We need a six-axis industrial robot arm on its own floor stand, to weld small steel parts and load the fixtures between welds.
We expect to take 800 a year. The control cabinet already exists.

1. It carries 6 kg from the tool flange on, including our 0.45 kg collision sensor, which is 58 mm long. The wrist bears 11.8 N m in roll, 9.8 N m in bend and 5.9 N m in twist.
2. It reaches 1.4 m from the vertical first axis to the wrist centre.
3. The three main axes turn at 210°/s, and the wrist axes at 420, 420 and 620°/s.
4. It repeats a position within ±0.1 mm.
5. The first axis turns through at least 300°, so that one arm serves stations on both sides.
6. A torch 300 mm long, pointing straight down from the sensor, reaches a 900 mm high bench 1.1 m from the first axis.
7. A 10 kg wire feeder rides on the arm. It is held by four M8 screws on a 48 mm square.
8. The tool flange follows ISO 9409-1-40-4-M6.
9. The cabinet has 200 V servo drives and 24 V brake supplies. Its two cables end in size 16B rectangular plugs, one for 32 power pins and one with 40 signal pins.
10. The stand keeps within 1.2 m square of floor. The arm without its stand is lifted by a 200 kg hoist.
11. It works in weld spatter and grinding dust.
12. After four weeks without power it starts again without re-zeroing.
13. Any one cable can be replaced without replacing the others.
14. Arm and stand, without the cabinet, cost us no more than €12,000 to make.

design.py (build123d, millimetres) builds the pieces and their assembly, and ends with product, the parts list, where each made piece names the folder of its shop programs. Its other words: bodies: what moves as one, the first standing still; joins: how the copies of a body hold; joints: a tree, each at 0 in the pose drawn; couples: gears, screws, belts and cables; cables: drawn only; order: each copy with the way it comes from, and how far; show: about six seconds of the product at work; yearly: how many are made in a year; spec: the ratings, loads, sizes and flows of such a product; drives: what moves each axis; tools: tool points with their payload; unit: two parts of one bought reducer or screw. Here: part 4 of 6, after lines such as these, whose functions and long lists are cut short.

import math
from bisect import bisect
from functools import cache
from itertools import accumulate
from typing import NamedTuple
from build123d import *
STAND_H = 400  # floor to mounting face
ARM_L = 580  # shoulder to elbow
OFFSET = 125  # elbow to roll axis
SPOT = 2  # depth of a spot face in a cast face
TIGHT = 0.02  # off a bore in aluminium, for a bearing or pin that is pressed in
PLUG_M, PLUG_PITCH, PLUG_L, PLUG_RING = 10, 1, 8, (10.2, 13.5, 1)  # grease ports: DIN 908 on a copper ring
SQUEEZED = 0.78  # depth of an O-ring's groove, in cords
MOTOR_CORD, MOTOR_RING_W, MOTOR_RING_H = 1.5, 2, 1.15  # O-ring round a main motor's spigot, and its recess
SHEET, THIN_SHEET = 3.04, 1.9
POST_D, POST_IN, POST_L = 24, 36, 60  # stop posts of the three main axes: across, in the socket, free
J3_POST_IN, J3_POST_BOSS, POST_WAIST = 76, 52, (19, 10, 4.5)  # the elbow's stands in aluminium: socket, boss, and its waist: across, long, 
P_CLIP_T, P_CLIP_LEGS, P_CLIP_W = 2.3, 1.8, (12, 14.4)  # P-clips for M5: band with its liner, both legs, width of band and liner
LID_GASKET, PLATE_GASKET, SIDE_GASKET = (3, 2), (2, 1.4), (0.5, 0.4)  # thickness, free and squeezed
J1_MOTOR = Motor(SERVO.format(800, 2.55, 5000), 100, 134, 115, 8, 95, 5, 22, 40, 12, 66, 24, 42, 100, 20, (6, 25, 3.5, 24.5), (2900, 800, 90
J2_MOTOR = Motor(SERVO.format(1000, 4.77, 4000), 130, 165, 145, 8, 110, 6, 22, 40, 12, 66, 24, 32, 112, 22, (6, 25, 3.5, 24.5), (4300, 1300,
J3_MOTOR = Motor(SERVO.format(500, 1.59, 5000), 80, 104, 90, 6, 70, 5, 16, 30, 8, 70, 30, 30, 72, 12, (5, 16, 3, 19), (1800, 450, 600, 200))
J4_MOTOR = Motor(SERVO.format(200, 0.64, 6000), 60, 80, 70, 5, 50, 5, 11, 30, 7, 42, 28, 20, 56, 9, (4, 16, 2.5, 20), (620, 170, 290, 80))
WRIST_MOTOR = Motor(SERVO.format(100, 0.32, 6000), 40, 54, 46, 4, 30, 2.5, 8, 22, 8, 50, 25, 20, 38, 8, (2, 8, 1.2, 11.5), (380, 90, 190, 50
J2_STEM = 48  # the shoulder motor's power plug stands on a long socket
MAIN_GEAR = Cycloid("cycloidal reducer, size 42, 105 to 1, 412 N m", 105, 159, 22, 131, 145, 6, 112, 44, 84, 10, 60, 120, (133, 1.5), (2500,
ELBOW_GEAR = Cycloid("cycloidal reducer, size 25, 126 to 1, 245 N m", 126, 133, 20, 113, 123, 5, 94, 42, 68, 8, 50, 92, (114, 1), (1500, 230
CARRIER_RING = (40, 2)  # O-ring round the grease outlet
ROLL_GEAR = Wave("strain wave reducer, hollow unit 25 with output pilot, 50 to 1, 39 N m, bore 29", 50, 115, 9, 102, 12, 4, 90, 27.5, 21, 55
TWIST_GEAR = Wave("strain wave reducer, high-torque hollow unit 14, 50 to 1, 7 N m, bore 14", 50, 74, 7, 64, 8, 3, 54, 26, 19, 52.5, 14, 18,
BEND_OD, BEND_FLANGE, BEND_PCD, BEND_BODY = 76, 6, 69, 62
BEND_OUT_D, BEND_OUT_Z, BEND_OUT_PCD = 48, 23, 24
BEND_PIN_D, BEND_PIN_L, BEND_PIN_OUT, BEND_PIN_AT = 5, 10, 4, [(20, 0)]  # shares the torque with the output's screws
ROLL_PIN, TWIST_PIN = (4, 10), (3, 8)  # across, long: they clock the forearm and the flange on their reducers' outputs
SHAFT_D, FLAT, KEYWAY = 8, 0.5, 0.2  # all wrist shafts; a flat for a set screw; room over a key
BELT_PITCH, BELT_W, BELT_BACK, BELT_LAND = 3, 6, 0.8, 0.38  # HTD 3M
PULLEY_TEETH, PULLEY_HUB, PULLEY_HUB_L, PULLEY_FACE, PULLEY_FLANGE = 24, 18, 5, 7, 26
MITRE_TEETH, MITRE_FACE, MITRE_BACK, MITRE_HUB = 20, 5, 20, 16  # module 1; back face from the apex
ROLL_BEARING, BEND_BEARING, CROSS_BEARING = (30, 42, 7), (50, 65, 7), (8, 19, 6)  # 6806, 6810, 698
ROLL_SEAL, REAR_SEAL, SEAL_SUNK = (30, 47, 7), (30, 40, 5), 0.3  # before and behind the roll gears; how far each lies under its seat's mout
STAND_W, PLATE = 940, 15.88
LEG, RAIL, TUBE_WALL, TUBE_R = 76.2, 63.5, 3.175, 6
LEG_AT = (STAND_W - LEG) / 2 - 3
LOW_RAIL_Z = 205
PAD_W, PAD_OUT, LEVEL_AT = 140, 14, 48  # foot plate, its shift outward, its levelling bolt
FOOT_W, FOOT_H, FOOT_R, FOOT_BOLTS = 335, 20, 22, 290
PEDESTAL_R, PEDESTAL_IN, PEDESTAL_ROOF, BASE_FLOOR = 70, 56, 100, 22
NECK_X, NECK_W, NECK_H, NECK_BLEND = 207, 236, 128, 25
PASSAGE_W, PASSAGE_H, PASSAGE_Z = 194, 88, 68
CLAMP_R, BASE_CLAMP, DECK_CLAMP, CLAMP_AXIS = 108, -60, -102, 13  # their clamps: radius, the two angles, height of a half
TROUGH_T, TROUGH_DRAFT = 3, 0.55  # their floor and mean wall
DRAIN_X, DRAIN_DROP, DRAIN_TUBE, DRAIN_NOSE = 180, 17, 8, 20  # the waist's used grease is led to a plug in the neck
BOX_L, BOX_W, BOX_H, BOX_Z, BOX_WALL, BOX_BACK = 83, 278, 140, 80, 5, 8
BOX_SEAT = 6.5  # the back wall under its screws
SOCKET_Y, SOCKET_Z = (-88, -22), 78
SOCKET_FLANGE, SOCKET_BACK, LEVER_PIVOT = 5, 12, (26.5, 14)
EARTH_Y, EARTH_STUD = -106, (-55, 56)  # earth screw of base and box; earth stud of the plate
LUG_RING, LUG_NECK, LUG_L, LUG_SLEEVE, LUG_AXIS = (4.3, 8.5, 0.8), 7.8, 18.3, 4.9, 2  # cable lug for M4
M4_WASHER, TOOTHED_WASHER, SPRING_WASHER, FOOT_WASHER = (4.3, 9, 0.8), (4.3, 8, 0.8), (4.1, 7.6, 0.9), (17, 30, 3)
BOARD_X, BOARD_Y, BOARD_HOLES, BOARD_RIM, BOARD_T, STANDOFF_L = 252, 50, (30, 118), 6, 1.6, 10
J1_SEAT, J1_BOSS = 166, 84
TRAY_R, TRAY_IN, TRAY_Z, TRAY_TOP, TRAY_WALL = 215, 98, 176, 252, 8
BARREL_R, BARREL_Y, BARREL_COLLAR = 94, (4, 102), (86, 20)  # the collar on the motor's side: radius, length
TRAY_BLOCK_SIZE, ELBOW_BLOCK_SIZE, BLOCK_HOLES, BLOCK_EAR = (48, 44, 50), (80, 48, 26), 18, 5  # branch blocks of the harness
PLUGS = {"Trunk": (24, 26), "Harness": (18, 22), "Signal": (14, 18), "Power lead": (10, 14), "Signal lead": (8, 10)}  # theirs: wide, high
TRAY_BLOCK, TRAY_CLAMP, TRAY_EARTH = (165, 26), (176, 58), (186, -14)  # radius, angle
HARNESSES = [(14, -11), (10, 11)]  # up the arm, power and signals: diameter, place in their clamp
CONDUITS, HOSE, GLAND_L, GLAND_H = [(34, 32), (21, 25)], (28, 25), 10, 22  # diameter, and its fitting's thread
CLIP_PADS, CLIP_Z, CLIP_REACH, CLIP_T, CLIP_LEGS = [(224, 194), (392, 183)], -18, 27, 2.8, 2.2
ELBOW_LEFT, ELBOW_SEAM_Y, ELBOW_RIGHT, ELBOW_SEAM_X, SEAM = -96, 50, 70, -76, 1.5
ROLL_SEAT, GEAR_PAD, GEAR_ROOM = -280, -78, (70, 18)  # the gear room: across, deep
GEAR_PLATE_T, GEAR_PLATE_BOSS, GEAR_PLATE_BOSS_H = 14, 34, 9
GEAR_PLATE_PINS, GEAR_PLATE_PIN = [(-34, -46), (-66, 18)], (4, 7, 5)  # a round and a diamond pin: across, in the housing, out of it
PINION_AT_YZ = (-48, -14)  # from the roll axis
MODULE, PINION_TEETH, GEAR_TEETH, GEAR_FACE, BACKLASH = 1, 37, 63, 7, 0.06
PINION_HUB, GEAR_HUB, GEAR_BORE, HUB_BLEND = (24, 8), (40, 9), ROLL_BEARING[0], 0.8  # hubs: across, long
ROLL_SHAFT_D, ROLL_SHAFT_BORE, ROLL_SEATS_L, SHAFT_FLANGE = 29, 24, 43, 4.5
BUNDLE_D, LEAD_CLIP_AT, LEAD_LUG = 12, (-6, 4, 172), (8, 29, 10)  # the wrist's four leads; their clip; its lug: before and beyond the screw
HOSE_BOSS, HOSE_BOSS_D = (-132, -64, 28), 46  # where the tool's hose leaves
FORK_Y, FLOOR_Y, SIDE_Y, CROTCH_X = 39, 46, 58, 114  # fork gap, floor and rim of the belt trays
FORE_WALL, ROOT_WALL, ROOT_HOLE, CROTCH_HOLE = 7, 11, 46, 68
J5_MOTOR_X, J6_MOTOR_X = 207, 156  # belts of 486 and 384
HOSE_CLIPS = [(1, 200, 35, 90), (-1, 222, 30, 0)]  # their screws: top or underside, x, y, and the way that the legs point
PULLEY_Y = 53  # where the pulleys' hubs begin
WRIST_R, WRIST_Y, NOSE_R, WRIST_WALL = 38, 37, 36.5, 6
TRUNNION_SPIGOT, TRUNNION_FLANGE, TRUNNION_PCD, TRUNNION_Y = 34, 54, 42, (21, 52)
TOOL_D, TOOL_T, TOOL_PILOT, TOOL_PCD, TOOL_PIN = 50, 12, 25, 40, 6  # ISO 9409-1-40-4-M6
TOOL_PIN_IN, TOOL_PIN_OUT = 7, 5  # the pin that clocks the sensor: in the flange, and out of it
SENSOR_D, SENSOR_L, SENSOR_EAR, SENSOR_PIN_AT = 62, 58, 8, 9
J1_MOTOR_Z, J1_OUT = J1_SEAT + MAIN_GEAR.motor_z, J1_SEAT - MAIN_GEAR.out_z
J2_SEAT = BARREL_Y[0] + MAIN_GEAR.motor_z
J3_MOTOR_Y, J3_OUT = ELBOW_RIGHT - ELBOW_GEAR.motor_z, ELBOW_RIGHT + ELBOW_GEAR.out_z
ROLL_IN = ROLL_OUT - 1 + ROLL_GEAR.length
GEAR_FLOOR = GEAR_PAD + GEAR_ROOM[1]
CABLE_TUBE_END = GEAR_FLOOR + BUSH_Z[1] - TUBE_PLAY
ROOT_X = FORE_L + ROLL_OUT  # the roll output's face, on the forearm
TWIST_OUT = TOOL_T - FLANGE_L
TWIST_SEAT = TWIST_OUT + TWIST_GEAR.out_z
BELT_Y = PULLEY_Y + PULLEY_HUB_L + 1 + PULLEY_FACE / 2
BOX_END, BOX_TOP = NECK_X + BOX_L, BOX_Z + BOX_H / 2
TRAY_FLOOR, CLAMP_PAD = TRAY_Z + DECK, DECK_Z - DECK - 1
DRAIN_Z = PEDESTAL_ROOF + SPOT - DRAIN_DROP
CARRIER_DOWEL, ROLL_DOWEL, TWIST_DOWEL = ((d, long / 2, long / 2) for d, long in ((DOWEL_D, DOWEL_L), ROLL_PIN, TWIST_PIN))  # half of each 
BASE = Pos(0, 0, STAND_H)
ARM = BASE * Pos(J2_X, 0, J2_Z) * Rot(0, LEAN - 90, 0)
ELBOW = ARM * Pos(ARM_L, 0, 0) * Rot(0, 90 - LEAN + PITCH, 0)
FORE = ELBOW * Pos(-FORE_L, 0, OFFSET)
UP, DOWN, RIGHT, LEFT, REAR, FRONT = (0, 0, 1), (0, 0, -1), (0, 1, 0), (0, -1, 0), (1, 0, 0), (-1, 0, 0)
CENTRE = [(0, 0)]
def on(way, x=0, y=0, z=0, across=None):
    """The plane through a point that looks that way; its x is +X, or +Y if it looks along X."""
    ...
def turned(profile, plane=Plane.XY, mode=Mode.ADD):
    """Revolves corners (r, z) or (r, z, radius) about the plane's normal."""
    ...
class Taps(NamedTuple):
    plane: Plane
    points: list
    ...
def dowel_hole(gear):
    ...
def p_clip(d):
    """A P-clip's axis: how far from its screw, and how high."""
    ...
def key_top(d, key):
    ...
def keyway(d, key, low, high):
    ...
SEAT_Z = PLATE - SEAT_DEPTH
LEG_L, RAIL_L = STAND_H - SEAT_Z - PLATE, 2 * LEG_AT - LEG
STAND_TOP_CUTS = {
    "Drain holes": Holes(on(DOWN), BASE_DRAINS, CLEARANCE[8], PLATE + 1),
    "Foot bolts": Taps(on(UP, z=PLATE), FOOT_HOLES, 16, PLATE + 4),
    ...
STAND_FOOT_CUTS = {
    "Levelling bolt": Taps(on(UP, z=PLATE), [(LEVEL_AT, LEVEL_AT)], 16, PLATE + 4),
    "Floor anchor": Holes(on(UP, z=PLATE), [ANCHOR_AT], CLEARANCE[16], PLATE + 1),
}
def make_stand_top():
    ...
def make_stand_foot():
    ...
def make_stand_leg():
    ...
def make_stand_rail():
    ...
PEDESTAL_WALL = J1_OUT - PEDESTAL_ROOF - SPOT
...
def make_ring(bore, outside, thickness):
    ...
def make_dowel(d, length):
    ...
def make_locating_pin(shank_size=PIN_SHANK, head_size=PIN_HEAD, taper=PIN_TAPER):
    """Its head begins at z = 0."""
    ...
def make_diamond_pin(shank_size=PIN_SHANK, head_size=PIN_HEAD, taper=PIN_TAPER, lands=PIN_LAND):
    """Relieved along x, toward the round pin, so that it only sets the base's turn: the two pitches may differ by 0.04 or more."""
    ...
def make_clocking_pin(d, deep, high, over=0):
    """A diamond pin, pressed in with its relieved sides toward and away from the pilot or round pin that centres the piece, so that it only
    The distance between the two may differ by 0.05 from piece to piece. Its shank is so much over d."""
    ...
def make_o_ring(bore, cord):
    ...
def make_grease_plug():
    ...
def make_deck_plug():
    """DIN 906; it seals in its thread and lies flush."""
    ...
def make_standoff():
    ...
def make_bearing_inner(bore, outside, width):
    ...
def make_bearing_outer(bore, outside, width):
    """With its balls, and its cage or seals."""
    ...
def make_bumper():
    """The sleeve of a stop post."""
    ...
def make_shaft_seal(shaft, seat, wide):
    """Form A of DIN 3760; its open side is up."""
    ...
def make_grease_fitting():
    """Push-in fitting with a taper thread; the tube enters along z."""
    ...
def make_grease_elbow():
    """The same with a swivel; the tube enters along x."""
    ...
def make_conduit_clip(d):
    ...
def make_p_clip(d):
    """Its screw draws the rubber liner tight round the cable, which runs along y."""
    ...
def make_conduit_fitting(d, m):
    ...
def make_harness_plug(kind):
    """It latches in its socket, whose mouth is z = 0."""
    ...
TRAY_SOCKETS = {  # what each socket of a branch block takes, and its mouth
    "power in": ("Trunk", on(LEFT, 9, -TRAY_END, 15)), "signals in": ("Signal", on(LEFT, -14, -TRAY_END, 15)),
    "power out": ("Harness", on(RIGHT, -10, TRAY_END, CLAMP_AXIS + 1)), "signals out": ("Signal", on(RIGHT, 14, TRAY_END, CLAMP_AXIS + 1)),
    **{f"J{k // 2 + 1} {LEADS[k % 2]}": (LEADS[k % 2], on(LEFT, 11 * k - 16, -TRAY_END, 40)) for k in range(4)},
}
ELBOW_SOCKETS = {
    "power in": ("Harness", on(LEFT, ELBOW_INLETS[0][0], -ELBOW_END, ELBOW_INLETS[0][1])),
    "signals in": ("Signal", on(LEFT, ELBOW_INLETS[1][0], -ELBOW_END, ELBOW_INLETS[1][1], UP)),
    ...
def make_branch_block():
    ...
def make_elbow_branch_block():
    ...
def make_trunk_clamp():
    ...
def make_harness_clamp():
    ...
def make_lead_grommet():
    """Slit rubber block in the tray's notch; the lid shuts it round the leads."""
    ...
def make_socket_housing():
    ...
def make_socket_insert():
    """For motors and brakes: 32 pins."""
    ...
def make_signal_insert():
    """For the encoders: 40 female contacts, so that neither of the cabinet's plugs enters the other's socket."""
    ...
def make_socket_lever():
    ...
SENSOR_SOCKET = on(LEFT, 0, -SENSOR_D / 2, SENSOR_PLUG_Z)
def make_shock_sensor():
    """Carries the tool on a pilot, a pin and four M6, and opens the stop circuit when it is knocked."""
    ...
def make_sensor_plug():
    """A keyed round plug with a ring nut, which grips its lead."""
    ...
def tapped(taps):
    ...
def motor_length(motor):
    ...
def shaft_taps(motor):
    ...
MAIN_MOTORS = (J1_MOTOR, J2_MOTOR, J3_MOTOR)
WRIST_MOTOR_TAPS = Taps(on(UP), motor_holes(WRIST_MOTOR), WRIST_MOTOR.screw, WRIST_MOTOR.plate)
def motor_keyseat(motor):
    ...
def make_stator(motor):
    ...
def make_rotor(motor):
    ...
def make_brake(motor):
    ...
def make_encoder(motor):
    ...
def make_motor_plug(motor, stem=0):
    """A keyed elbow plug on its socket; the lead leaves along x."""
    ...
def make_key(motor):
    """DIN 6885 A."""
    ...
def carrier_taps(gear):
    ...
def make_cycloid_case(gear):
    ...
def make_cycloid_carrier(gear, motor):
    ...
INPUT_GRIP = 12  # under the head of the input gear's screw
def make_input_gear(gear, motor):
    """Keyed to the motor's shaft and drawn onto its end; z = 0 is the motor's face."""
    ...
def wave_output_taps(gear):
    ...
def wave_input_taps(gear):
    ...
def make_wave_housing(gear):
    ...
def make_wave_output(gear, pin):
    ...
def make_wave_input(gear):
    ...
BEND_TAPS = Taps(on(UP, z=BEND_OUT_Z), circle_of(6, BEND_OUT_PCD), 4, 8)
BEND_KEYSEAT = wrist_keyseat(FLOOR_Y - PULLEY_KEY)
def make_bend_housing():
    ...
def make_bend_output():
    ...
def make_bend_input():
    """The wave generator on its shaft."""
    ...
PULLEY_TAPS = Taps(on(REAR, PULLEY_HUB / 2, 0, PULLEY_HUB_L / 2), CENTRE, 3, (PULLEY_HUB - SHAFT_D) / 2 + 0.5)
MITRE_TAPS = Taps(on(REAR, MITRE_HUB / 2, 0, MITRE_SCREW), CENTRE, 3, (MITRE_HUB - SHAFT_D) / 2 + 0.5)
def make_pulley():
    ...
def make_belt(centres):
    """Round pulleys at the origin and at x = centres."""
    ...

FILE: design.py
def make_mitre_gear():
    """The apex of its cone is the origin."""
    virtual, cone = MITRE_TEETH * math.sqrt(2), MITRE_TEETH / math.sqrt(2)
    side = [(r * math.cos(math.radians(a)) - virtual / 2, r * math.sin(math.radians(a))) for r, a in flank(virtual, 2 * BACKLASH, 3)]
    side = [(-1.6, side[0][1]), *side]
    with BuildPart() as tooth:
        for reach in (cone - MITRE_FACE + 0.2, cone - 0.2):
            with BuildSketch(Plane(origin=(1, 0, 1), x_dir=(1, 0, -1), z_dir=(1, 0, 1)).offset(reach - math.sqrt(2))):
                Polygon(*[(h * reach / cone, u * reach / cone) for h, u in [(h, -u) for h, u in side] + side[::-1]], align=None)
        loft(ruled=True)
    heel = ((cone - 1.25) / math.sqrt(2), (cone + 1.25) / math.sqrt(2))
    toe = tuple(v * (1 - MITRE_FACE / cone) for v in heel)
    with BuildPart() as gear:
        turned([(SHAFT_D / 2, toe[1]), toe, heel, (MITRE_HUB / 2, sum(heel) - MITRE_HUB / 2), (MITRE_HUB / 2, MITRE_BACK), (SHAFT_D / 2, MITRE_BACK)])
        with PolarLocations(0, MITRE_TEETH):
            add(tooth.part)
        keyway(SHAFT_D, WRIST_MOTOR.key, 0, MITRE_BACK)
        tapped(MITRE_TAPS)
    return gear.part


# ================================================================ where things sit
def at(frame, plane, z=0, turn=0):
    return frame * plane.location * Pos(0, 0, z) * Rot(0, 0, turn)


def on_each(place, feature, z=0):
    """A place over each of a feature's holes."""
    return [place * feature.plane.location * Pos(x, y, z) for x, y in feature.points]


def clocking(frame, x, y, z=0, centre=(0, 0)):
    """The place of a diamond pin: its x points away from what centres the piece."""
    return frame * Pos(x, y, z) * Rot(0, 0, math.degrees(math.atan2(y - centre[1], x - centre[0])))


QUARTERS = [Rot(0, 0, 90 * k) for k in range(4)]
FEET = [turn * Pos(LEG_AT + PAD_OUT, LEG_AT + PAD_OUT, 0) for turn in QUARTERS]
RAILS = [at(turn, on(REAR, -RAIL_L / 2, LEG_AT, z)) for z in (LOW_RAIL_Z, STAND_H - SEAT_Z - RAIL / 2) for turn in QUARTERS]
STAND_TOP = Pos(0, 0, STAND_H - SEAT_Z)
LEVELLERS = [foot * Pos(LEVEL_AT, LEVEL_AT, PLATE) for foot in FEET]
BOX_PLATE = at(BASE, on(REAR, BOX_END + PLATE_GASKET[1], 0, BOX_Z))
LID_AT = BASE * Pos(0, 0, TRAY_TOP + LID_GASKET[1])
LOCATING_PINS = [BASE * Pos(x, y) * Rot(0, 0, math.degrees(math.atan2(y, x))) for x, y in STAND_TOP_CUTS["Locating pins"].points]
SOCKETS = [BOX_PLATE * Pos(y, SOCKET_Z - BOX_Z, SHEET) for y in SOCKET_Y]
SOCKET_NUTS = [at(BOX_PLATE, on(DOWN, *p)) for p in SOCKET_SCREWS]
EARTHS = [at(BASE, on(REAR, NECK_X + BOX_SEAT, EARTH_Y, PASSAGE_Z, UP)), at(BOX_PLATE, on(DOWN, *EARTH_STUD, across=FRONT))]
EARTHS += on_each(BASE, TURRET_CUTS["Earth screw"]) + on_each(ELBOW, ELBOW_CUTS["Earth screw"])
LUG_Z, WASHER_Z, SPRING_Z, LUG_TOP = accumulate(ring[2] for ring in (TOOTHED_WASHER, LUG_RING, M4_WASHER, SPRING_WASHER))
LUGS = [place * Pos(0, 0, LUG_Z) for place in EARTHS]
BOARD = at(BASE, on(DOWN, BOARD_X, BOARD_Y, BOX_ROOF - STANDOFF_L))
STANDOFF_TAPS = [Taps(on(UP, z=STANDOFF_L), CENTRE, 3, STANDOFF_L / 2), Taps(on(DOWN), CENTRE, 3, STANDOFF_L / 2)]
POSTS = [*on_each(BASE, TURRET_CUTS["Waist post screw"], POST_IN), *(at(BASE, plane) for plane in J2_POSTS_ON.values())]
ELBOW_POST = at(ELBOW, J3_POST_ON)
TROUGHS = [at(BASE, plane) for plane in TROUGHS_ON]
HARNESS_CLIPS, LEAD_CLIP, FORE_CLIP = [at(ELBOW, plane) for plane in HARNESS_CLIPS_ON], at(ELBOW, LEAD_CLIP_ON), at(FORE, FORE_CLIP_ON)
CLAMPS = [BASE * Rot(0, 0, angle) * on(way, CLAMP_R, 0, z).location for angle, way, z in ((BASE_CLAMP, UP, BASE_FLOOR), (DECK_CLAMP, DOWN, CLAMP_PAD))]
HARNESS_CLAMP = BASE * Rot(0, 0, TRAY_CLAMP[1]) * Pos(TRAY_CLAMP[0], 0, TRAY_FLOOR)
HALVES = [Location(), Pos(0, 0, 2 * CLAMP_AXIS) * Rot(180, 0, 0)]
BLOCKS = [at(BASE, TRAY_BLOCK_ON), at(ELBOW, ELBOW_BLOCK_ON)]
HARNESS_PLUGS = {  # by kind: its block, and its place
    kind: [(k, at(BLOCKS[k], mouth)) for k, sockets in enumerate((TRAY_SOCKETS, ELBOW_SOCKETS)) for takes, mouth in sockets.values() if takes == kind] for kind in PLUGS
}
FITTINGS, SIGNAL_FITTINGS = (on_each(BASE, TURRET_CUTS[f"M{m} fitting"]) + on_each(ELBOW, ELBOW_CUTS[f"M{m} fitting"]) for d, m in CONDUITS)
HOSE_FITTING = at(ELBOW, on(FRONT, *HOSE_BOSS))
HOSE_CLIPS_AT = [at(FORE, hose_clip_plane(*clip)) * Pos(-CLIP_REACH, 0, 0) for clip in HOSE_CLIPS]
DRAIN_ELBOW, DRAIN_FITTING = at(BASE, on(DOWN, z=PEDESTAL_ROOF + SPOT)), at(BASE, on(LEFT, DRAIN_X, PASSAGE_W / 2, DRAIN_Z))
GEAR_PLATE_AT, GEAR_PAD_AT = at(ELBOW, roll(REAR, GEAR_FLOOR)), at(ELBOW, roll(REAR, GEAR_PAD))
CLIPS = [at(ARM, on(RIGHT, x, y, CLIP_Z - CLIP_REACH, UP)) for x, y in CLIP_PADS]
SIGNAL_CLIP = CLIPS[1] * Pos(2 * CLIP_REACH, 0, CLIP_LEGS) * Rot(0, 0, 180)  # shares the upper clip's screw
PORTS = [  # inlet and outlet of each main joint, and of the roll motor's gears
    place for frame, cuts, name in (
        (BASE, TURRET_CUTS, "J1 grease inlet"), (BASE, BASE_CUTS, "J1 grease drain"), (BASE, TURRET_CUTS, "J2 grease inlet"),
        (ARM, ARM_CUTS, "J2 grease outlet"), (ELBOW, ELBOW_CUTS, "J3 grease inlet"), (ARM, ARM_CUTS, "J3 grease outlet"), (GEAR_PLATE_AT, GEAR_PLATE_CUTS, "Grease plugs"),
    ) for place in on_each(frame, cuts[name])
]

J1_CASE = J1_CARRIER = at(BASE, on(DOWN, z=J1_SEAT))
J2_CASE, J2_CARRIER = at(BASE, shoulder(RIGHT, J2_SEAT)), at(ARM, on(RIGHT, y=J2_SEAT))
J3_CASE, J3_CARRIER = at(ELBOW, on(RIGHT, y=ELBOW_RIGHT)), at(ARM, on(RIGHT, ARM_L, ELBOW_RIGHT))
CARRIER_FACES = [place * Pos(0, 0, gear.out_z) for place, gear in ((J1_CARRIER, MAIN_GEAR), (J2_CARRIER, MAIN_GEAR), (J3_CARRIER, ELBOW_GEAR))]
DOWELS = [clocking(face, *dowel_hole(gear)[0]) for face, gear in zip(CARRIER_FACES, (MAIN_GEAR, MAIN_GEAR, ELBOW_GEAR))]
J4_CASE = at(ELBOW, roll(FRONT, ROLL_SEAT))
J5_CASE = at(FORE, on(RIGHT, y=-FLOOR_Y))
J6_CASE = at(FORE, on(DOWN, z=TWIST_SEAT))
J6_OUTPUT, J6_INPUT = J6_CASE * Rot(0, 0, 180 / TWIST_GEAR.out_count), J6_CASE * Rot(0, 0, 180 / MITRE_TEETH)

M1 = at(BASE, on(DOWN, z=J1_MOTOR_Z, across=LEFT))
M2 = at(BASE, shoulder(RIGHT, BARREL_Y[0]))
M3 = at(ELBOW, on(RIGHT, y=J3_MOTOR_Y, across=FRONT))
M4 = at(ELBOW, on(FRONT, GEAR_FLOOR + GEAR_PLATE_T, PINION_AT_YZ[0], OFFSET + PINION_AT_YZ[1], UP))
M5 = at(FORE, on(LEFT, J5_MOTOR_X, -FLOOR_Y, across=UP))
M6 = at(FORE, on(RIGHT, J6_MOTOR_X, FLOOR_Y, across=UP))
WRIST_MOTORS = [M5, M6]
MESH_ANGLE = math.degrees(math.atan2(PINION_AT_YZ[1], -PINION_AT_YZ[0]))  # from the roll gear's first tooth to the pinion
J4_ROTOR = M4 * Rot(0, 0, 90 + MESH_ANGLE * (1 + GEAR_TEETH / PINION_TEETH) + 180 / PINION_TEETH)
MOTOR_RINGS = [place * Pos(0, 0, MOTOR_RING_H / 2) for place in (M1, M2, M3, M4)]
MOTOR_PLATES = [place * Rot(0, 0, 90) for place in (M5, M6)]


def key_on(place, motor):
    return at(place, motor_keyseat(motor).plane)


def under(cover, sizes):
    """The place of the gasket that a cover squeezes."""
    return cover * Pos(0, 0, -sum(sizes) / 2)


def plugs_on(place, motor, *aims):
    """The power plug and the encoder plug; at an aim of 0 the lead leaves toward the motor's rear."""
    backs = (motor.plate + motor.stator_l / 3, motor_length(motor) - motor.cap_l / 2)
    return [at(place, on(REAR, motor.square / 2 + 0.5, 0, -back, DOWN), turn=aim) for back, aim in zip(backs, aims)]


J1_PLUGS, J2_PLUGS, J3_PLUGS = plugs_on(M1, J1_MOTOR, 90, 180), plugs_on(M2, J2_MOTOR, 60, 90), plugs_on(M3, J3_MOTOR, 90, 180)
J4_PLUGS = plugs_on(M4, J4_MOTOR, 90, 90)
WRIST_PLUGS = [plug for place, aims in zip(WRIST_MOTORS, ((15, -135), (90, 150))) for plug in plugs_on(place, WRIST_MOTOR, *aims)]

SEAL_AT = at(ELBOW, roll(REAR, GEAR_PAD - ELBOW_CUTS["Seal seat"].depth))
GUIDE_AT = at(FORE, on(FRONT, ROOT_X - 0.1))
ROLL_SHAFT_AT = at(ELBOW, roll(REAR, ROLL_IN), turn=180)
ROLL_GEAR_AT = at(ELBOW, roll(FRONT, GEAR_FLOOR - 1), turn=180)
PINION_AT = J4_ROTOR * Pos(0, 0, GEAR_PLATE_T + 1)
CROSS_AXIS = at(FORE, on(RIGHT))
CROSS_BEARINGS = [CROSS_AXIS * Pos(0, 0, y) for y in (TRUNNION_Y[0], TRUNNION_Y[1] - CROSS_BEARING[2])]
TWIST_SHAFT_AT = J6_INPUT * wave_input_taps(TWIST_GEAR).plane.location
MITRES = [CROSS_AXIS, J6_INPUT * Pos(0, 0, TWIST_SEAT)]
PULLEYS = [M5 * Pos(0, 0, PULLEY_Y - FLOOR_Y), at(FORE, on(LEFT), PULLEY_Y), M6 * Pos(0, 0, PULLEY_Y - FLOOR_Y), CROSS_AXIS * Pos(0, 0, PULLEY_Y)]
WRIST_KEYS = [  # of the four pulleys, and of the two mitre gears
    key_on(M5, WRIST_MOTOR), at(J5_CASE, BEND_KEYSEAT.plane), key_on(M6, WRIST_MOTOR), at(CROSS_AXIS, wrist_keyseat(PULLEY_KEY).plane),
    *(at(place, wrist_keyseat(MITRE_KEY).plane) for place in MITRES),
]
SIDE_COVERS = [at(FORE, on(way), SIDE_Y + SIDE_GASKET[1]) for way in (LEFT, RIGHT)]
FLANGE_AT = at(FORE, on(DOWN, z=TWIST_OUT))
TOOL_FACE = FLANGE_AT * Pos(0, 0, TOOL_T)


# ================================================================ screws
class Screws(NamedTuple):
    body: str
    size: tuple  # standard, thread, length
    places: list


def into(body, frames, taps, grip, length, standard="ISO4762"):
    """A screw in each of the tapped holes, through so much grip."""
    frames, taps = (x if isinstance(x, list) else [x] for x in (frames, taps))
    return Screws(body, (standard, taps[0].m, length), [place for frame in frames for holes in taps for place in on_each(frame, holes, grip)])


BUTTON, SUNK, HEXAGON, SET = "ISO7380", "ISO10642", "ISO4017", "ISO4026"
BOARD_TAPS = Taps(on(UP), BOARD_SCREWS, 3, STANDOFF_L / 2)
GEAR_TAPS, PINION_TAPS = set_screws(GEAR_BORE, GEAR_HUB), set_screws(J4_MOTOR.shaft, PINION_HUB)
POST_GRIP, CLAMP_GRIP, WRIST_KEY_TOP = POST_SEAT + POST_IN, 2 * CLAMP_AXIS, key_top(SHAFT_D, WRIST_MOTOR.key)
# Cap screws are of class 12.9; in aluminium, and in the stand's top, they are tightened as class 8.8. All screws but the levelling bolts,
# the earth screws, which have lock washers, and those with lock nuts go in with medium thread-locker. The box sits on liquid gasket.
SCREWS = {
    "Levelling bolt": into("stand", FEET, STAND_FOOT_CUTS["Levelling bolt"], 70 - PLATE, 70, HEXAGON),
    "Foot bolt": into("stand", STAND_TOP, STAND_TOP_CUTS["Foot bolts"], FOOT_H - SPOT + FOOT_WASHER[2], 40),
    "Base clamp screw": into("stand", BASE, BASE_CUTS["Trunk clamp screw"], CLAMP_GRIP, 35),
    "Base trough screw": into("stand", BASE, BASE_CUTS["Trough screws"], TROUGH_T, 8, SUNK),
    "Box screw": into("stand", BASE, BASE_CUTS["Box screws"], BOX_SEAT, 20),
    "Board screw": into("stand", BOARD, BOARD_TAPS, BOARD_T, 6),
    "Standoff screw": into("stand", at(BASE, on(UP, BOARD_X, BOARD_Y, BOX_ROOF)), BOARD_TAPS, BOX_WALL - 1, 8),
    "Connector plate screw": into("stand", BASE, BOX_CUTS["Plate screws"], SHEET + PLATE_GASKET[1], 14),
    "Socket screw": Screws("stand", ("ISO4762", 4, 16), [BOX_PLATE * Pos(*p, SHEET + SOCKET_FLANGE) for p in SOCKET_SCREWS]),
    "Base earth screw": into("stand", BASE, BASE_CUTS["Earth screw"], BOX_SEAT + LUG_TOP, 20),
    "J1 carrier screw": into("stand", J1_CARRIER, carrier_taps(MAIN_GEAR), PEDESTAL_WALL, 35),
    "J1 case screw": into("turret", BASE, TURRET_CUTS["J1 case screws"], MAIN_GEAR.flange, 35),
    "J1 motor screw": into("turret", BASE, TURRET_CUTS["J1 motor screws"], J1_MOTOR.plate, 22),
    "J1 gear screw": into("J1 rotor", M1, shaft_taps(J1_MOTOR), INPUT_GRIP, 25),
    "Turret post screw": into("turret", BASE, TURRET_CUTS["Waist post screw"], POST_GRIP, 100),
    "Turret clamp screw": into("turret", BASE, TURRET_CUTS["Trunk clamp screw"], CLAMP_GRIP, 35),
    "Turret trough screw": into("turret", BASE, TURRET_CUTS["Trough screws"], TROUGH_T, 8, SUNK),
    "Tray clamp screw": into("turret", BASE, TURRET_CUTS["Harness clamp screw"], CLAMP_GRIP, 35),
    "Tray block screw": into("turret", BASE, TURRET_CUTS["Branch block screws"], BLOCK_EAR, 12),
    "Turret earth screw": into("turret", BASE, TURRET_CUTS["Earth screw"], LUG_TOP, 12),
    "Lid screw": into("turret", BASE, TURRET_CUTS["Lid screws"], SHEET + LID_GASKET[1], 14, BUTTON),
    "Bumper screw": into("turret", BASE, [TURRET_CUTS[f"{name} screw"] for name in J2_POSTS_ON], POST_GRIP, 100),
    "J2 case screw": into("turret", BASE, TURRET_CUTS["J2 case screws"], MAIN_GEAR.flange, 35),
    "J2 motor screw": into("turret", BASE, TURRET_CUTS["J2 motor screws"], J2_MOTOR.plate, 25),
    "J2 gear screw": into("J2 rotor", M2, shaft_taps(J2_MOTOR), INPUT_GRIP, 25),
    "J2 carrier screw": into("lower arm", J2_CARRIER, carrier_taps(MAIN_GEAR), HUB2_WALL, 35),
    "J3 carrier screw": into("lower arm", J3_CARRIER, carrier_taps(ELBOW_GEAR), HUB3_WALL, 30),
    "Clip screw": Screws("lower arm", ("ISO4762", 6, 16), [place for k in (1, 2) for place in on_each(ARM, ARM_CUTS[f"Clip screw {k}"], k * CLIP_LEGS)]),
    "J3 case screw": into("elbow", ELBOW, ELBOW_CUTS["J3 case screws"], ELBOW_GEAR.flange, 30),
    "J3 motor screw": into("elbow", ELBOW, ELBOW_CUTS["J3 motor screws"], J3_MOTOR.plate, 20),
    "J3 gear screw": into("J3 rotor", M3, shaft_taps(J3_MOTOR), INPUT_GRIP, 20),
    "Elbow block screw": into("elbow", ELBOW, ELBOW_CUTS["Branch block screws"], BLOCK_EAR, 12),
    "Elbow earth screw": into("elbow", ELBOW, ELBOW_CUTS["Earth screw"], LUG_TOP, 12),
    "Elbow post screw": into("elbow", ELBOW, ELBOW_CUTS["Elbow post screw"], POST_SEAT + J3_POST_IN, 140),
    "Harness clip screw": into("elbow", ELBOW, [ELBOW_CUTS[f"Harness clip screw {k}"] for k in (1, 2)], P_CLIP_LEGS, 10),
    "Elbow lead clip screw": into("elbow", ELBOW, ELBOW_CUTS["Lead clip screw"], CLIP_LEGS, 12),
    "Elbow cover screw": Screws("elbow", (BUTTON, 5, 12), [at(ELBOW, seat) for seat in COVER_HEADS.values()]),
    "J4 reducer screw": into("elbow", ELBOW, ELBOW_CUTS["J4 reducer screws"], ROLL_GEAR.flange, 20),
    "Gear plate screw": into("elbow", ELBOW, ELBOW_CUTS["Gear plate screws"], GEAR_PLATE_T + GEAR_ROOM[1], 40),
    "J4 motor screw": into("elbow", GEAR_PLATE_AT, GEAR_PLATE_CUTS["Motor screws"], J4_MOTOR.plate, 16),
    "Pinion set screw": Screws("J4 rotor", (SET, 4, 5), [*on_each(PINION_AT, PINION_TAPS["Set screw 1"]), *on_each(PINION_AT, PINION_TAPS["Set screw 2"], -1.5)]),
    "Gear set screw": Screws("J4 input", (SET, 4, 5), [*on_each(ROLL_GEAR_AT, GEAR_TAPS["Set screw 1"], -FLAT), *on_each(ROLL_GEAR_AT, GEAR_TAPS["Set screw 2"])]),
    "Roll shaft screw": into("J4 input", J4_CASE, wave_input_taps(ROLL_GEAR), SHAFT_FLANGE, 8),
    "Root screw": into("forearm", J4_CASE, wave_output_taps(ROLL_GEAR), ROOT_WALL, 16),
    "Fork plate screw": into("forearm", FORE, FORE_CUTS["Fork plate screws"], THIN_SHEET, 10, BUTTON),
    "Hose clip screw": into("forearm", FORE, [FORE_CUTS[f"Hose clip screw {k}"] for k in (1, 2)], CLIP_LEGS, 12),
    "Forearm lead clip screw": Screws("forearm", ("ISO4762", 5, 10), [FORE_CLIP * Pos(p_clip(BUNDLE_D)[0], 0, P_CLIP_LEGS)]),
    "Belt motor screw": into("forearm", [M5, M6], WRIST_MOTOR_TAPS, SHEET, 10),
    "Motor plate screw": into("forearm", FORE, [FORE_CUTS["J5 motor plate screws"], FORE_CUTS["J6 motor plate screws"]], SHEET, 12),
    "J5 reducer screw": into("forearm", FORE, FORE_CUTS["J5 reducer screws"], BEND_FLANGE, 12),
    "Side cover screw": into("forearm", FORE, [FORE_CUTS["Left cover screws"], FORE_CUTS["Right cover screws"]], SIDE_COVER_SEAT + SIDE_GASKET[1], 16),
    "J5 output screw": into("wrist", J5_CASE, BEND_TAPS, WRIST_WALL, 12),
    "Trunnion screw": into("wrist", FORE, WRIST_CUTS["Trunnion screws"], TRUNNION_Y[1] - WRIST_Y, 25),

    "J6 reducer screw": into("wrist", FORE, WRIST_CUTS["J6 reducer screws"], TWIST_GEAR.flange, 16),
    "Twist shaft screw": into("J6 input", J6_INPUT, wave_input_taps(TWIST_GEAR), SHAFT_FLANGE, 8),
    "Flange screw": into("flange", J6_OUTPUT, wave_output_taps(TWIST_GEAR), TOOL_SEAT, 10),
    "Sensor screw": into("flange", FLANGE_AT, TOOL_CUTS["Tool screws"], SENSOR_EAR, 16),
    "Pulley set screw": into("", PULLEYS, PULLEY_TAPS, WRIST_KEY_TOP + 4 - PULLEY_HUB / 2, 4, SET),
    "Mitre set screw": into("", MITRES, MITRE_TAPS, WRIST_KEY_TOP + 3 - MITRE_HUB / 2, 3, SET),
}


def screws(name):
    return [place * make_screw(*SCREWS[name].size) for place in SCREWS[name].places]


if __name__ == "__main__":
    foot, leg, rail, post, bumper = make_stand_foot(), make_stand_leg(), make_stand_rail(), make_stop_post(), make_bumper()
    nut, washer, standoff, plug, plug_ring = make_nut(16), make_ring(*FOOT_WASHER), make_standoff(), make_grease_plug(), make_ring(*PLUG_RING)
    clamp, housing, lever = make_trunk_clamp(), make_socket_housing(), make_socket_lever()
    lock_nut, lug, earth_washer, toothed_washer, spring_washer = make_lock_nut(), make_earth_lug(), make_ring(*M4_WASHER), make_ring(*TOOTHED_WASHER), make_ring(*SPRING_WASHER)
    harness_clamp, hose_clip, trough, side_gasket, deck_plug = make_harness_clamp(), make_conduit_clip(HOSE[0]), make_cable_trough(), make_side_gasket(), make_deck_plug()
    harness_plugs, j4_plug, wrist_key = {kind: make_harness_plug(kind) for kind in PLUGS}, make_motor_plug(J4_MOTOR), make_key(WRIST_MOTOR)
    clip, fitting, signal_fitting = make_conduit_clip(CONDUITS[0][0]), *(make_conduit_fitting(*conduit) for conduit in CONDUITS)
    case, carrier, input_gear = make_cycloid_case(MAIN_GEAR), make_cycloid_carrier(MAIN_GEAR, J1_MOTOR), make_input_gear(MAIN_GEAR, J1_MOTOR)
    case_ring, carrier_ring, dowel, key = make_o_ring(*MAIN_GEAR.ring), make_o_ring(*CARRIER_RING), make_clocking_pin(*CARRIER_DOWEL), make_key(J1_MOTOR)
    j1_plug, j3_plug, wrist_plug = (make_motor_plug(motor) for motor in (J1_MOTOR, J3_MOTOR, WRIST_MOTOR))
    stator, rotor, brake, encoder = make_stator(WRIST_MOTOR), make_rotor(WRIST_MOTOR), make_brake(WRIST_MOTOR), make_encoder(WRIST_MOTOR)
    inner, outer, spacer = make_bearing_inner(*CROSS_BEARING), make_bearing_outer(*CROSS_BEARING), make_ring(SHAFT_D + 0.1, 11, 1)
    motor_plate, side_cover, pulley, mitre = make_motor_plate(), make_side_cover(), make_pulley(), make_mitre_gear()
    assembly = Compound(children=[
        *[place * foot for place in FEET],  # Stand foot
        *[turn * Pos(LEG_AT, LEG_AT, PLATE) * leg for turn in QUARTERS],  # Stand leg
        *[place * rail for place in RAILS],  # Stand rail
        STAND_TOP * make_stand_top(),  # Stand top-1
        LOCATING_PINS[0] * make_locating_pin(),  # Locating pin-1
        LOCATING_PINS[1] * make_diamond_pin(),  # Diamond pin-1
        *[place * nut for place in LEVELLERS],  # Levelling nut
        BASE * make_base(),  # Base-1
        *[place * washer for place in on_each(BASE, BASE_CUTS["Foot bolt seats"], -SPOT - 1)],  # Foot washer
        *[place * post for place in POSTS],  # Stop post
        ELBOW_POST * make_elbow_stop_post(),  # Elbow stop post-1
        *[place * trough for place in TROUGHS],  # Cable trough
        DRAIN_ELBOW * make_grease_elbow(),  # Grease elbow-1
        DRAIN_FITTING * make_grease_fitting(),  # Grease fitting-1
        BASE * make_connector_box(),  # Connector box-1
        BOX_PLATE * make_connector_plate(),  # Connector plate-1
        under(BOX_PLATE, PLATE_GASKET) * make_plate_gasket(),  # Plate gasket-1
        *[place * housing for place in SOCKETS],  # Socket housing
        SOCKETS[0] * make_socket_insert(),  # Socket insert-1
        SOCKETS[1] * make_signal_insert(),  # Signal insert-1
        *[place * turn * lever for place in SOCKETS for turn in QUARTERS[::2]],  # Socket lever
        *[place * lock_nut for place in SOCKET_NUTS],  # Socket nut
        EARTHS[1] * Pos(0, 0, -SHEET) * make_earth_stud(),  # Earth stud-1
        *[place * toothed_washer for place in EARTHS],  # Toothed washer
        *[place * Pos(0, 0, WASHER_Z) * earth_washer for place in EARTHS],  # Earth washer
        *[place * Pos(0, 0, SPRING_Z) * spring_washer for place in EARTHS],  # Lock washer
        *[place * lug for place in LUGS],  # Earth lug
        EARTHS[1] * Pos(0, 0, LUG_TOP) * lock_nut,  # Earth nut-1
        BOARD * make_battery_board(),  # Battery board-1
        *[place * standoff for place in on_each(BOARD, BOARD_TAPS, -STANDOFF_L)],  # Standoff
        BASE * make_turret(),  # Turret-1
        *[place * deck_plug for place in on_each(BASE, TURRET_CUTS["Deck plugs"])],  # Deck plug
        LID_AT * make_tray_lid(),  # Tray lid-1
        under(LID_AT, LID_GASKET) * make_lid_gasket(),  # Lid gasket-1
        *[place * half * clamp for place in CLAMPS for half in HALVES],  # Trunk clamp
        *[HARNESS_CLAMP * half * harness_clamp for half in HALVES],  # Harness clamp
        HARNESS_CLIPS[0] * make_p_clip(HARNESSES[0][0]),  # Power harness clip-1
        HARNESS_CLIPS[1] * make_p_clip(HARNESSES[1][0]),  # Signal harness clip-1
        LEAD_CLIP * make_conduit_clip(BUNDLE_D),  # Elbow lead clip-1
        FORE_CLIP * make_p_clip(BUNDLE_D),  # Forearm lead clip-1
        at(BASE, NOTCH_ON) * make_lead_grommet(),  # Lead grommet-1
        BLOCKS[0] * make_branch_block(),  # Branch block-1
        BLOCKS[1] * make_elbow_branch_block(),  # Elbow branch block-1
        *[place * harness_plugs["Trunk"] for block, place in HARNESS_PLUGS["Trunk"]],  # Trunk plug
        *[place * harness_plugs["Harness"] for block, place in HARNESS_PLUGS["Harness"]],  # Harness plug
        *[place * harness_plugs["Signal"] for block, place in HARNESS_PLUGS["Signal"]],  # Signal plug
        *[place * harness_plugs["Power lead"] for block, place in HARNESS_PLUGS["Power lead"]],  # Power lead plug
        *[place * harness_plugs["Signal lead"] for block, place in HARNESS_PLUGS["Signal lead"]],  # Signal lead plug
        *[place * fitting for place in FITTINGS],  # Conduit fitting
        *[place * signal_fitting for place in SIGNAL_FITTINGS],  # Signal conduit fitting
        HOSE_FITTING * make_conduit_fitting(*HOSE),  # Hose fitting-1
        *[place * hose_clip for place in HOSE_CLIPS_AT],  # Hose clip
        *[place * bumper for place in (*POSTS, ELBOW_POST)],  # Bumper
        *[place * case for place in (J1_CASE, J2_CASE)],  # Main reducer case
        *[place * carrier for place in (J1_CARRIER, J2_CARRIER)],  # Main reducer carrier
        *[place * input_gear for place in (M1, M2)],  # Main reducer input gear
        *[place * Pos(0, 0, SQUEEZED * MAIN_GEAR.ring[1] / 2) * case_ring for place in (J1_CASE, J2_CASE)],  # Main case O-ring
        *[face * Pos(0, 0, -SQUEEZED * CARRIER_RING[1] / 2) * carrier_ring for face in CARRIER_FACES],  # Carrier O-ring
        *[place * dowel for place in DOWELS],  # Carrier dowel
        *[place * plug_ring for place in PORTS],  # Plug ring
        *[place * Pos(0, 0, PLUG_RING[2]) * plug for place in PORTS],  # Grease plug
        MOTOR_RINGS[0] * make_o_ring(J1_MOTOR.spigot, MOTOR_CORD),  # J1 motor O-ring-1
        MOTOR_RINGS[1] * make_o_ring(J2_MOTOR.spigot, MOTOR_CORD),  # J2 motor O-ring-1
        MOTOR_RINGS[2] * make_o_ring(J3_MOTOR.spigot, MOTOR_CORD),  # J3 motor O-ring-1
        MOTOR_RINGS[3] * make_o_ring(J4_MOTOR.spigot, MOTOR_CORD),  # J4 motor O-ring-1
        M1 * make_stator(J1_MOTOR),  # J1 motor stator-1
        M1 * make_rotor(J1_MOTOR),  # J1 motor rotor-1
        M1 * make_brake(J1_MOTOR),  # J1 motor brake-1
        M1 * make_encoder(J1_MOTOR),  # J1 motor encoder-1
        *[place * j1_plug for place in J1_PLUGS],  # J1 motor plug
        M2 * make_stator(J2_MOTOR),  # J2 motor stator-1
        M2 * make_rotor(J2_MOTOR),  # J2 motor rotor-1
        M2 * make_brake(J2_MOTOR),  # J2 motor brake-1
        M2 * make_encoder(J2_MOTOR),  # J2 motor encoder-1
        J2_PLUGS[0] * make_motor_plug(J2_MOTOR, J2_STEM),  # J2 motor long plug-1
        J2_PLUGS[1] * make_motor_plug(J2_MOTOR),  # J2 motor plug-1
        *[key_on(place, J1_MOTOR) * key for place in (M1, M2)],  # Main motor key
        ARM * make_lower_arm(),  # Lower arm-1
        *[place * clip for place in CLIPS],  # Conduit clip
        SIGNAL_CLIP * make_conduit_clip(CONDUITS[1][0]),  # Signal conduit clip-1
        ELBOW * make_elbow_housing(),  # Elbow housing-1
        ELBOW * make_elbow_cover(),  # Elbow cover-1
        ELBOW * make_cover_seal(0),  # Bottom cover seal-1
        ELBOW * make_cover_seal(1),  # Rear cover seal-1
        ELBOW * make_cover_seal(2),  # Left cover seal-1
        ELBOW * make_cover_seal(3),  # Top cover seal-1
        J3_CASE * make_cycloid_case(ELBOW_GEAR),  # Elbow reducer case-1
        J3_CARRIER * make_cycloid_carrier(ELBOW_GEAR, J3_MOTOR),  # Elbow reducer carrier-1
        M3 * make_input_gear(ELBOW_GEAR, J3_MOTOR),  # Elbow reducer input gear-1
        J3_CASE * Pos(0, 0, SQUEEZED * ELBOW_GEAR.ring[1] / 2) * make_o_ring(*ELBOW_GEAR.ring),  # Elbow case O-ring-1
        M3 * make_stator(J3_MOTOR),  # J3 motor stator-1
        M3 * make_rotor(J3_MOTOR),  # J3 motor rotor-1
        M3 * make_brake(J3_MOTOR),  # J3 motor brake-1
        M3 * make_encoder(J3_MOTOR),  # J3 motor encoder-1
        *[place * j3_plug for place in J3_PLUGS],  # J3 motor plug
        key_on(M3, J3_MOTOR) * make_key(J3_MOTOR),  # Elbow motor key-1
        M4 * make_stator(J4_MOTOR),  # J4 motor stator-1
        J4_ROTOR * make_rotor(J4_MOTOR),  # J4 motor rotor-1
        M4 * make_brake(J4_MOTOR),  # J4 motor brake-1
        M4 * make_encoder(J4_MOTOR),  # J4 motor encoder-1
        *[place * j4_plug for place in J4_PLUGS],  # J4 motor plug
        key_on(J4_ROTOR, J4_MOTOR) * make_key(J4_MOTOR),  # Roll motor key-1
        *[place * stator for place in WRIST_MOTORS],  # Wrist motor stator
        *[place * rotor for place in WRIST_MOTORS],  # Wrist motor rotor
        *[place * brake for place in WRIST_MOTORS],  # Wrist motor brake
        *[place * encoder for place in WRIST_MOTORS],  # Wrist motor encoder
        *[place * wrist_plug for place in WRIST_PLUGS],  # Wrist motor plug
        *[place * wrist_key for place in WRIST_KEYS],  # Wrist key
        GEAR_PLATE_AT * make_gear_plate(),  # Gear plate-1
        GEAR_PLATE_AT * make_gear_room_cord(),  # Gear room seal-1
        SEAL_AT * make_shaft_seal(*ROLL_SEAL),  # Shaft seal-1
        at(GEAR_PLATE_AT, on(DOWN, z=REAR_SEAL_Z)) * make_shaft_seal(*REAR_SEAL),  # Rear shaft seal-1
        GEAR_PAD_AT * Pos(*GEAR_PLATE_PINS[0], -GEAR_PLATE_PIN[1]) * make_dowel(GEAR_PLATE_PIN[0], sum(GEAR_PLATE_PIN[1:])),  # Gear plate pin-1
        clocking(GEAR_PAD_AT, *GEAR_PLATE_PINS[1], centre=GEAR_PLATE_PINS[0]) * make_clocking_pin(*GEAR_PLATE_PIN),  # Gear plate diamond pin-1
        GEAR_PLATE_AT * make_bearing_inner(*ROLL_BEARING),  # Roll bearing inner ring-1
        GEAR_PLATE_AT * make_bearing_outer(*ROLL_BEARING),  # Roll bearing outer ring-1
        at(ELBOW, roll(FRONT, CABLE_TUBE_END)) * make_cable_tube(),  # Cable tube-1
        GEAR_PLATE_AT * make_tube_bush(),  # Tube bush-1
        GUIDE_AT * make_tube_guide(),  # Tube guide-1
        PINION_AT * make_roll_pinion(),  # Roll pinion-1
        ROLL_GEAR_AT * make_roll_gear(),  # Roll gear-1
        ROLL_SHAFT_AT * make_roll_shaft(),  # Roll shaft-1
        J4_CASE * make_wave_housing(ROLL_GEAR),  # Roll reducer housing-1
        J4_CASE * make_wave_output(ROLL_GEAR, ROLL_PIN),  # Roll reducer output-1
        clocking(J4_CASE, *output_pin(ROLL_GEAR), ROLL_GEAR.out_z) * make_clocking_pin(*ROLL_DOWEL),  # Roll pin-1
        J4_CASE * make_wave_input(ROLL_GEAR),  # Roll reducer input-1
        FORE * make_forearm(),  # Forearm-1
        at(FORE, on(FRONT, CROTCH_X)) * make_fork_plate(),  # Fork plate-1
        *[place * motor_plate for place in MOTOR_PLATES],  # Motor plate
        *[place * side_cover for place in SIDE_COVERS],  # Side cover
        *[under(place, SIDE_GASKET) * side_gasket for place in SIDE_COVERS],  # Side gasket
        *[place * pulley for place in PULLEYS],  # Pulley
        at(FORE, on(LEFT), BELT_Y - BELT_W / 2) * make_belt(J5_MOTOR_X),  # J5 belt-1
        at(FORE, on(RIGHT), BELT_Y - BELT_W / 2) * make_belt(J6_MOTOR_X),  # J6 belt-1
        J5_CASE * make_bend_housing(),  # Bend reducer housing-1
        J5_CASE * make_bend_output(),  # Bend reducer output-1
        J5_CASE * make_bend_input(),  # Bend reducer input-1
        J5_CASE * Pos(*BEND_PIN_AT[0], BEND_OUT_Z + BEND_PIN_OUT - BEND_PIN_L) * make_dowel(BEND_PIN_D, BEND_PIN_L),  # Bend pin-1
        FORE * make_wrist_body(),  # Wrist body-1
        CROSS_AXIS * make_trunnion(),  # Trunnion-1
        CROSS_AXIS * Pos(0, 0, BEARING_Y - BEND_BEARING[2]) * make_bearing_inner(*BEND_BEARING),  # Wrist bearing inner ring-1
        CROSS_AXIS * Pos(0, 0, BEARING_Y - BEND_BEARING[2]) * make_bearing_outer(*BEND_BEARING),  # Wrist bearing outer ring-1
        CROSS_AXIS * make_cross_shaft(),  # Cross shaft-1
        *[place * inner for place in CROSS_BEARINGS],  # Cross bearing inner ring
        *[place * outer for place in CROSS_BEARINGS],  # Cross bearing outer ring
        *[CROSS_AXIS * Pos(0, 0, y) * spacer for y in (MITRE_BACK, TRUNNION_Y[1])],  # Spacer
        *[place * mitre for place in MITRES],  # Mitre gear
        TWIST_SHAFT_AT * make_twist_shaft(),  # Twist shaft-1
        J6_CASE * make_wave_housing(TWIST_GEAR),  # Twist reducer housing-1
        J6_OUTPUT * make_wave_output(TWIST_GEAR, TWIST_PIN),  # Twist reducer output-1
        clocking(J6_OUTPUT, *output_pin(TWIST_GEAR), TWIST_GEAR.out_z) * make_clocking_pin(*TWIST_DOWEL),  # Twist pin-1
        J6_INPUT * make_wave_input(TWIST_GEAR),  # Twist reducer input-1
        FLANGE_AT * make_tool_flange(),  # Tool flange-1
        clocking(TOOL_FACE, TOOL_PCD / 2, 0) * make_clocking_pin(TOOL_PIN, TOOL_PIN_IN, TOOL_PIN_OUT, TIGHT),  # Tool pin-1
        TOOL_FACE * make_shock_sensor(),  # Shock sensor-1
        at(TOOL_FACE, SENSOR_SOCKET) * make_sensor_plug(),  # Sensor plug-1
        *[screw for screw in screws("Levelling bolt")],  # Levelling bolt
        *[screw for screw in screws("Foot bolt")],  # Foot bolt
        *[screw for screw in screws("Base clamp screw")],  # Base clamp screw
        *[screw for screw in screws("Base trough screw")],  # Base trough screw
        *[screw for screw in screws("Box screw")],  # Box screw
        *[screw for screw in screws("Board screw")],  # Board screw
        *[screw for screw in screws("Standoff screw")],  # Standoff screw
        *[screw for screw in screws("Connector plate screw")],  # Connector plate screw
        *[screw for screw in screws("Socket screw")],  # Socket screw
        *[screw for screw in screws("Base earth screw")],  # Base earth screw
        *[screw for screw in screws("J1 carrier screw")],  # J1 carrier screw
        *[screw for screw in screws("J1 case screw")],  # J1 case screw
        *[screw for screw in screws("J1 motor screw")],  # J1 motor screw
        *[screw for screw in screws("J1 gear screw")],  # J1 gear screw
        *[screw for screw in screws("Turret post screw")],  # Turret post screw
        *[screw for screw in screws("Turret clamp screw")],  # Turret clamp screw
        *[screw for screw in screws("Turret trough screw")],  # Turret trough screw
        *[screw for screw in screws("Tray clamp screw")],  # Tray clamp screw
        *[screw for screw in screws("Tray block screw")],  # Tray block screw
        *[screw for screw in screws("Turret earth screw")],  # Turret earth screw
        *[screw for screw in screws("Lid screw")],  # Lid screw
        *[screw for screw in screws("Bumper screw")],  # Bumper screw
        *[screw for screw in screws("J2 case screw")],  # J2 case screw
        *[screw for screw in screws("J2 motor screw")],  # J2 motor screw
        *[screw for screw in screws("J2 gear screw")],  # J2 gear screw
        *[screw for screw in screws("J2 carrier screw")],  # J2 carrier screw
        *[screw for screw in screws("J3 carrier screw")],  # J3 carrier screw
        *[screw for screw in screws("Clip screw")],  # Clip screw
        *[screw for screw in screws("J3 case screw")],  # J3 case screw
        *[screw for screw in screws("J3 motor screw")],  # J3 motor screw
        *[screw for screw in screws("J3 gear screw")],  # J3 gear screw
        *[screw for screw in screws("Elbow block screw")],  # Elbow block screw
        *[screw for screw in screws("Elbow earth screw")],  # Elbow earth screw
        *[screw for screw in screws("Elbow post screw")],  # Elbow post screw
        *[screw for screw in screws("Harness clip screw")],  # Harness clip screw
        *[screw for screw in screws("Elbow lead clip screw")],  # Elbow lead clip screw
        *[screw for screw in screws("Elbow cover screw")],  # Elbow cover screw
        *[screw for screw in screws("J4 reducer screw")],  # J4 reducer screw
        *[screw for screw in screws("Gear plate screw")],  # Gear plate screw
        *[screw for screw in screws("J4 motor screw")],  # J4 motor screw
        *[screw for screw in screws("Pinion set screw")],  # Pinion set screw
        *[screw for screw in screws("Gear set screw")],  # Gear set screw
        *[screw for screw in screws("Roll shaft screw")],  # Roll shaft screw
        *[screw for screw in screws("Root screw")],  # Root screw
        *[screw for screw in screws("Fork plate screw")],  # Fork plate screw
        *[screw for screw in screws("Hose clip screw")],  # Hose clip screw
        *[screw for screw in screws("Forearm lead clip screw")],  # Forearm lead clip screw
        *[screw for screw in screws("Belt motor screw")],  # Belt motor screw
        *[screw for screw in screws("Motor plate screw")],  # Motor plate screw
        *[screw for screw in screws("J5 reducer screw")],  # J5 reducer screw
        *[screw for screw in screws("Side cover screw")],  # Side cover screw
        *[screw for screw in screws("J5 output screw")],  # J5 output screw
        *[screw for screw in screws("Trunnion screw")],  # Trunnion screw
        *[screw for screw in screws("J6 reducer screw")],  # J6 reducer screw
        *[screw for screw in screws("Twist shaft screw")],  # Twist shaft screw
        *[screw for screw in screws("Flange screw")],  # Flange screw
        *[screw for screw in screws("Sensor screw")],  # Sensor screw
        *[screw for screw in screws("Pulley set screw")],  # Pulley set screw
        *[screw for screw in screws("Mitre set screw")],  # Mitre set screw
    ])


# ================================================================ product
def point(place, *p):
    return [round(v, 3) for v in (place * Pos(*p)).position] if p else [round(v, 3) for v in place.position]


def way(place, v=UP):
    return [round(a, 6) for a in (place * Pos(*v)).position - place.position]


def copies(name, *numbers):
    return [f"{name}-{k}" for k in numbers or [1]]


def every(name):
    return copies(name, *range(1, len(SCREWS[name].places) + 1))


def motor_parts(name, k=1):
    """What stands still of a motor."""
    plugs = ["J2 motor long plug-1", "J2 motor plug-1"] if name == "J2" else copies(f"{name} motor plug", 2 * k - 1, 2 * k)
    return [f"{name} motor {part}-{k}" for part in ("stator", "brake", "encoder")] + plugs


def whole_motor(name, k=1):
    return motor_parts(name, k) + copies(f"{name} motor rotor", k)


def threads(*tapped_holes):
    return [
        {"male": False, "d": taps.m, "pitch": taps.pitch, "from": point(place), "to": point(place, 0, 0, -taps.depth)}
        for taps in tapped_holes for place in on_each(Location(), taps)
    ]


def stud(m, pitch, length):
    return [{"male": True, "d": m, "pitch": pitch, "from": [0, 0, 0], "to": [0, 0, -length]}]


def made(name, material, finish):
    return {name: {"folder": name.lower().replace(" ", "_"), "material": material, "finish": finish}}


def bought(name, sold_as, material, finish, grams, **more):
    return {name: {"bought": sold_as, "material": material, "finish": finish, "grams": grams, **more}}

def servo(name, motor, frame_finish):
    stator, rotor, brake, encoder = motor.grams
    return {
        **bought(f"{name} motor stator", motor.name, "aluminium", frame_finish, stator, **({"threads": threads(WRIST_MOTOR_TAPS)} if motor == WRIST_MOTOR else {})),
        **bought(f"{name} motor rotor", motor.name, "steel", "bright steel", rotor, **({"threads": threads(shaft_taps(motor))} if motor in MAIN_MOTORS else {})),
        **bought(f"{name} motor brake", motor.name, "steel", frame_finish, brake),
        **bought(f"{name} motor encoder", motor.name, "aluminium", "black paint", encoder),
        **bought(f"{name} motor plug", motor.name, "PA6", "black plastic", round(motor.socket ** 3 / 500, 1)),
    }


def cycloid(name, gear, case_finish):
    case, carrier, pinion = gear.grams
    return {
        **bought(f"{name} reducer case", gear.name, "alloy steel", case_finish, case),
        **bought(f"{name} reducer carrier", gear.name, "alloy steel", "grey steel", carrier, threads=threads(carrier_taps(gear))),
        **bought(f"{name} reducer input gear", gear.name, "alloy steel", "bright steel", pinion),
    }


def wave(name, gear):
    housing, output, shaft = gear.grams
    return {
        **bought(f"{name} reducer housing", gear.name, "alloy steel", "grey steel", housing),
        **bought(f"{name} reducer output", gear.name, "bearing steel", "bright steel", output, threads=threads(wave_output_taps(gear))),
        **bought(f"{name} reducer input", gear.name, "alloy steel", "bright steel", shaft, threads=threads(wave_input_taps(gear))),
    }


def conduit_fitting(name, d, m):
    return bought(name, f"conduit fitting M{m}x1.5 for {d} mm conduit, with grip and seal", "PA6", "black plastic", m // 2, threads=stud(m, 1.5, GLAND_L))


def clocking_pin(name, d, deep, high, grams, fit="m6"):
    return bought(name, LOCATOR.format("diamond", d, high, d, fit, deep), "alloy steel", "ground steel", grams)


def bearing(name, sold_as, *grams):
    return {key: entry for ring, g in zip(("inner", "outer"), grams) for key, entry in bought(f"{name} bearing {ring} ring", sold_as, "bearing steel", "ground steel", g).items()}


def rings(name, k=1):
    return [f"{name} bearing inner ring-{k}", f"{name} bearing outer ring-{k}"]


def hinge(name, parent, child, place, axis=UP, travel=None):
    return {"name": name, "type": "hinge", "on": parent, "moves": child, "at": point(place), "axis": way(place, axis), **({"range": travel} if travel else {})}


def put(names, place, travel, toward=UP):
    """They come in along the place's axis."""
    return {"put": [names] if isinstance(names, str) else names, "from": way(place, toward), "travel": travel}


def first(names):
    return {"put": [names] if isinstance(names, str) else names}


def drive(name, *numbers, clear=10):
    """The step that drives a set of screws, or some of them."""
    size, places = SCREWS[name][1:]
    return put(copies(name, *numbers) if numbers else every(name), places[numbers[0] - 1 if numbers else 0], size[2] + clear)


def block_parts(k):
    """A branch block and the plugs in it."""
    plugs = [f"{kind} plug-{n}" for kind, places in HARNESS_PLUGS.items() for n, (block, place) in enumerate(places, 1) if block == k]
    return [("Branch block-1", "Elbow branch block-1")[k], *plugs]


def group(name, *steps):
    return {"group": name, "steps": list(steps)}


def port(k):
    return [put(f"Plug ring-{k}", PORTS[k - 1], 20), put(f"Grease plug-{k}", PORTS[k - 1], 20)]


def reducer_group(joint, name, n, k, place):
    """The k-th cycloidal reducer, the n-th of its size, with its O-rings and dowel."""
    return group(
        f"{joint} reducer", first([f"{name} reducer case-{n}", f"{name} reducer carrier-{n}"]), put(f"{name} case O-ring-{n}", place, 30, DOWN),
        put([f"Carrier O-ring-{k}", f"Carrier dowel-{k}"], place, 20),
    )


def motor_group(joint, name, n, place):
    """A main motor with its O-ring, its key and the reducer's input gear."""
    return group(
        f"{joint} motor", first(whole_motor(joint)), put(f"{joint} motor O-ring-1", place, 50), put(f"{name} motor key-{n}", place, 20, REAR),
        put(f"{name} reducer input gear-{n}", place, 50), drive(f"{joint} gear screw", clear=50),
    )


def earth_parts(k):
    return [f"{name}-{k}" for name in ("Toothed washer", "Earth lug", "Earth washer", "Lock washer")]


def earth(k, travel=90):
    return [put(copy, EARTHS[k - 1], travel) for copy in earth_parts(k)]


def post_in(k):
    """A stop post with its sleeve; the last is the elbow's."""
    post, place, deep = (f"Stop post-{k}", POSTS[k - 1], POST_IN) if k <= len(POSTS) else ("Elbow stop post-1", ELBOW_POST, J3_POST_IN)
    return [group(f"post {k}", first(post), put(f"Bumper-{k}", place, POST_L + deep, DOWN)), put(f"@post {k}", place, deep + 34)]


def clamp_on(name, k, place, travel):
    return [put(copy, place, travel) for copy in copies(name, 2 * k - 1, 2 * k)]


def pulley_on(k):
    return [put(f"Wrist key-{k}", WRIST_KEYS[k - 1], 10), put(f"Pulley-{k}", PULLEYS[k - 1], 25), drive("Pulley set screw", k)]


def mitre_on(k):
    return [put(f"Wrist key-{k + 4}", WRIST_KEYS[k + 3], 10), put(f"Mitre gear-{k}", MITRES[k - 1], 20, DOWN), drive("Mitre set screw", k)]


def belt_motor_group(joint, k, place):
    return group(
        f"{joint} motor", first(whole_motor("Wrist", k)), put(f"Motor plate-{k}", place, 30),
        drive("Belt motor screw", *range(4 * k - 3, 4 * k + 1)), *pulley_on(2 * k - 1),
    )


CREAM, RED = "#ebe6d2 paint", "#d6452e paint"
S235, S355, IRON, DUCTILE, ALLOY, C45, GEAR_STEEL = "mild steel S235", "structural steel S355", "cast iron", "ductile iron", "aluminium A356", "steel C45", "case-hardening steel 16MnCr5"
CONNECTOR = "pair of heavy-duty inlet sockets for the cabinet's cables, size 16B bulkhead housings with levers and seals: one male insert, 32 pins and earth, 16 A, 500 V, and one female, 40 contacts"
BLOCK = "sealed branch block for the harness with its keyed, latching plugs, 16 A, 500 V"
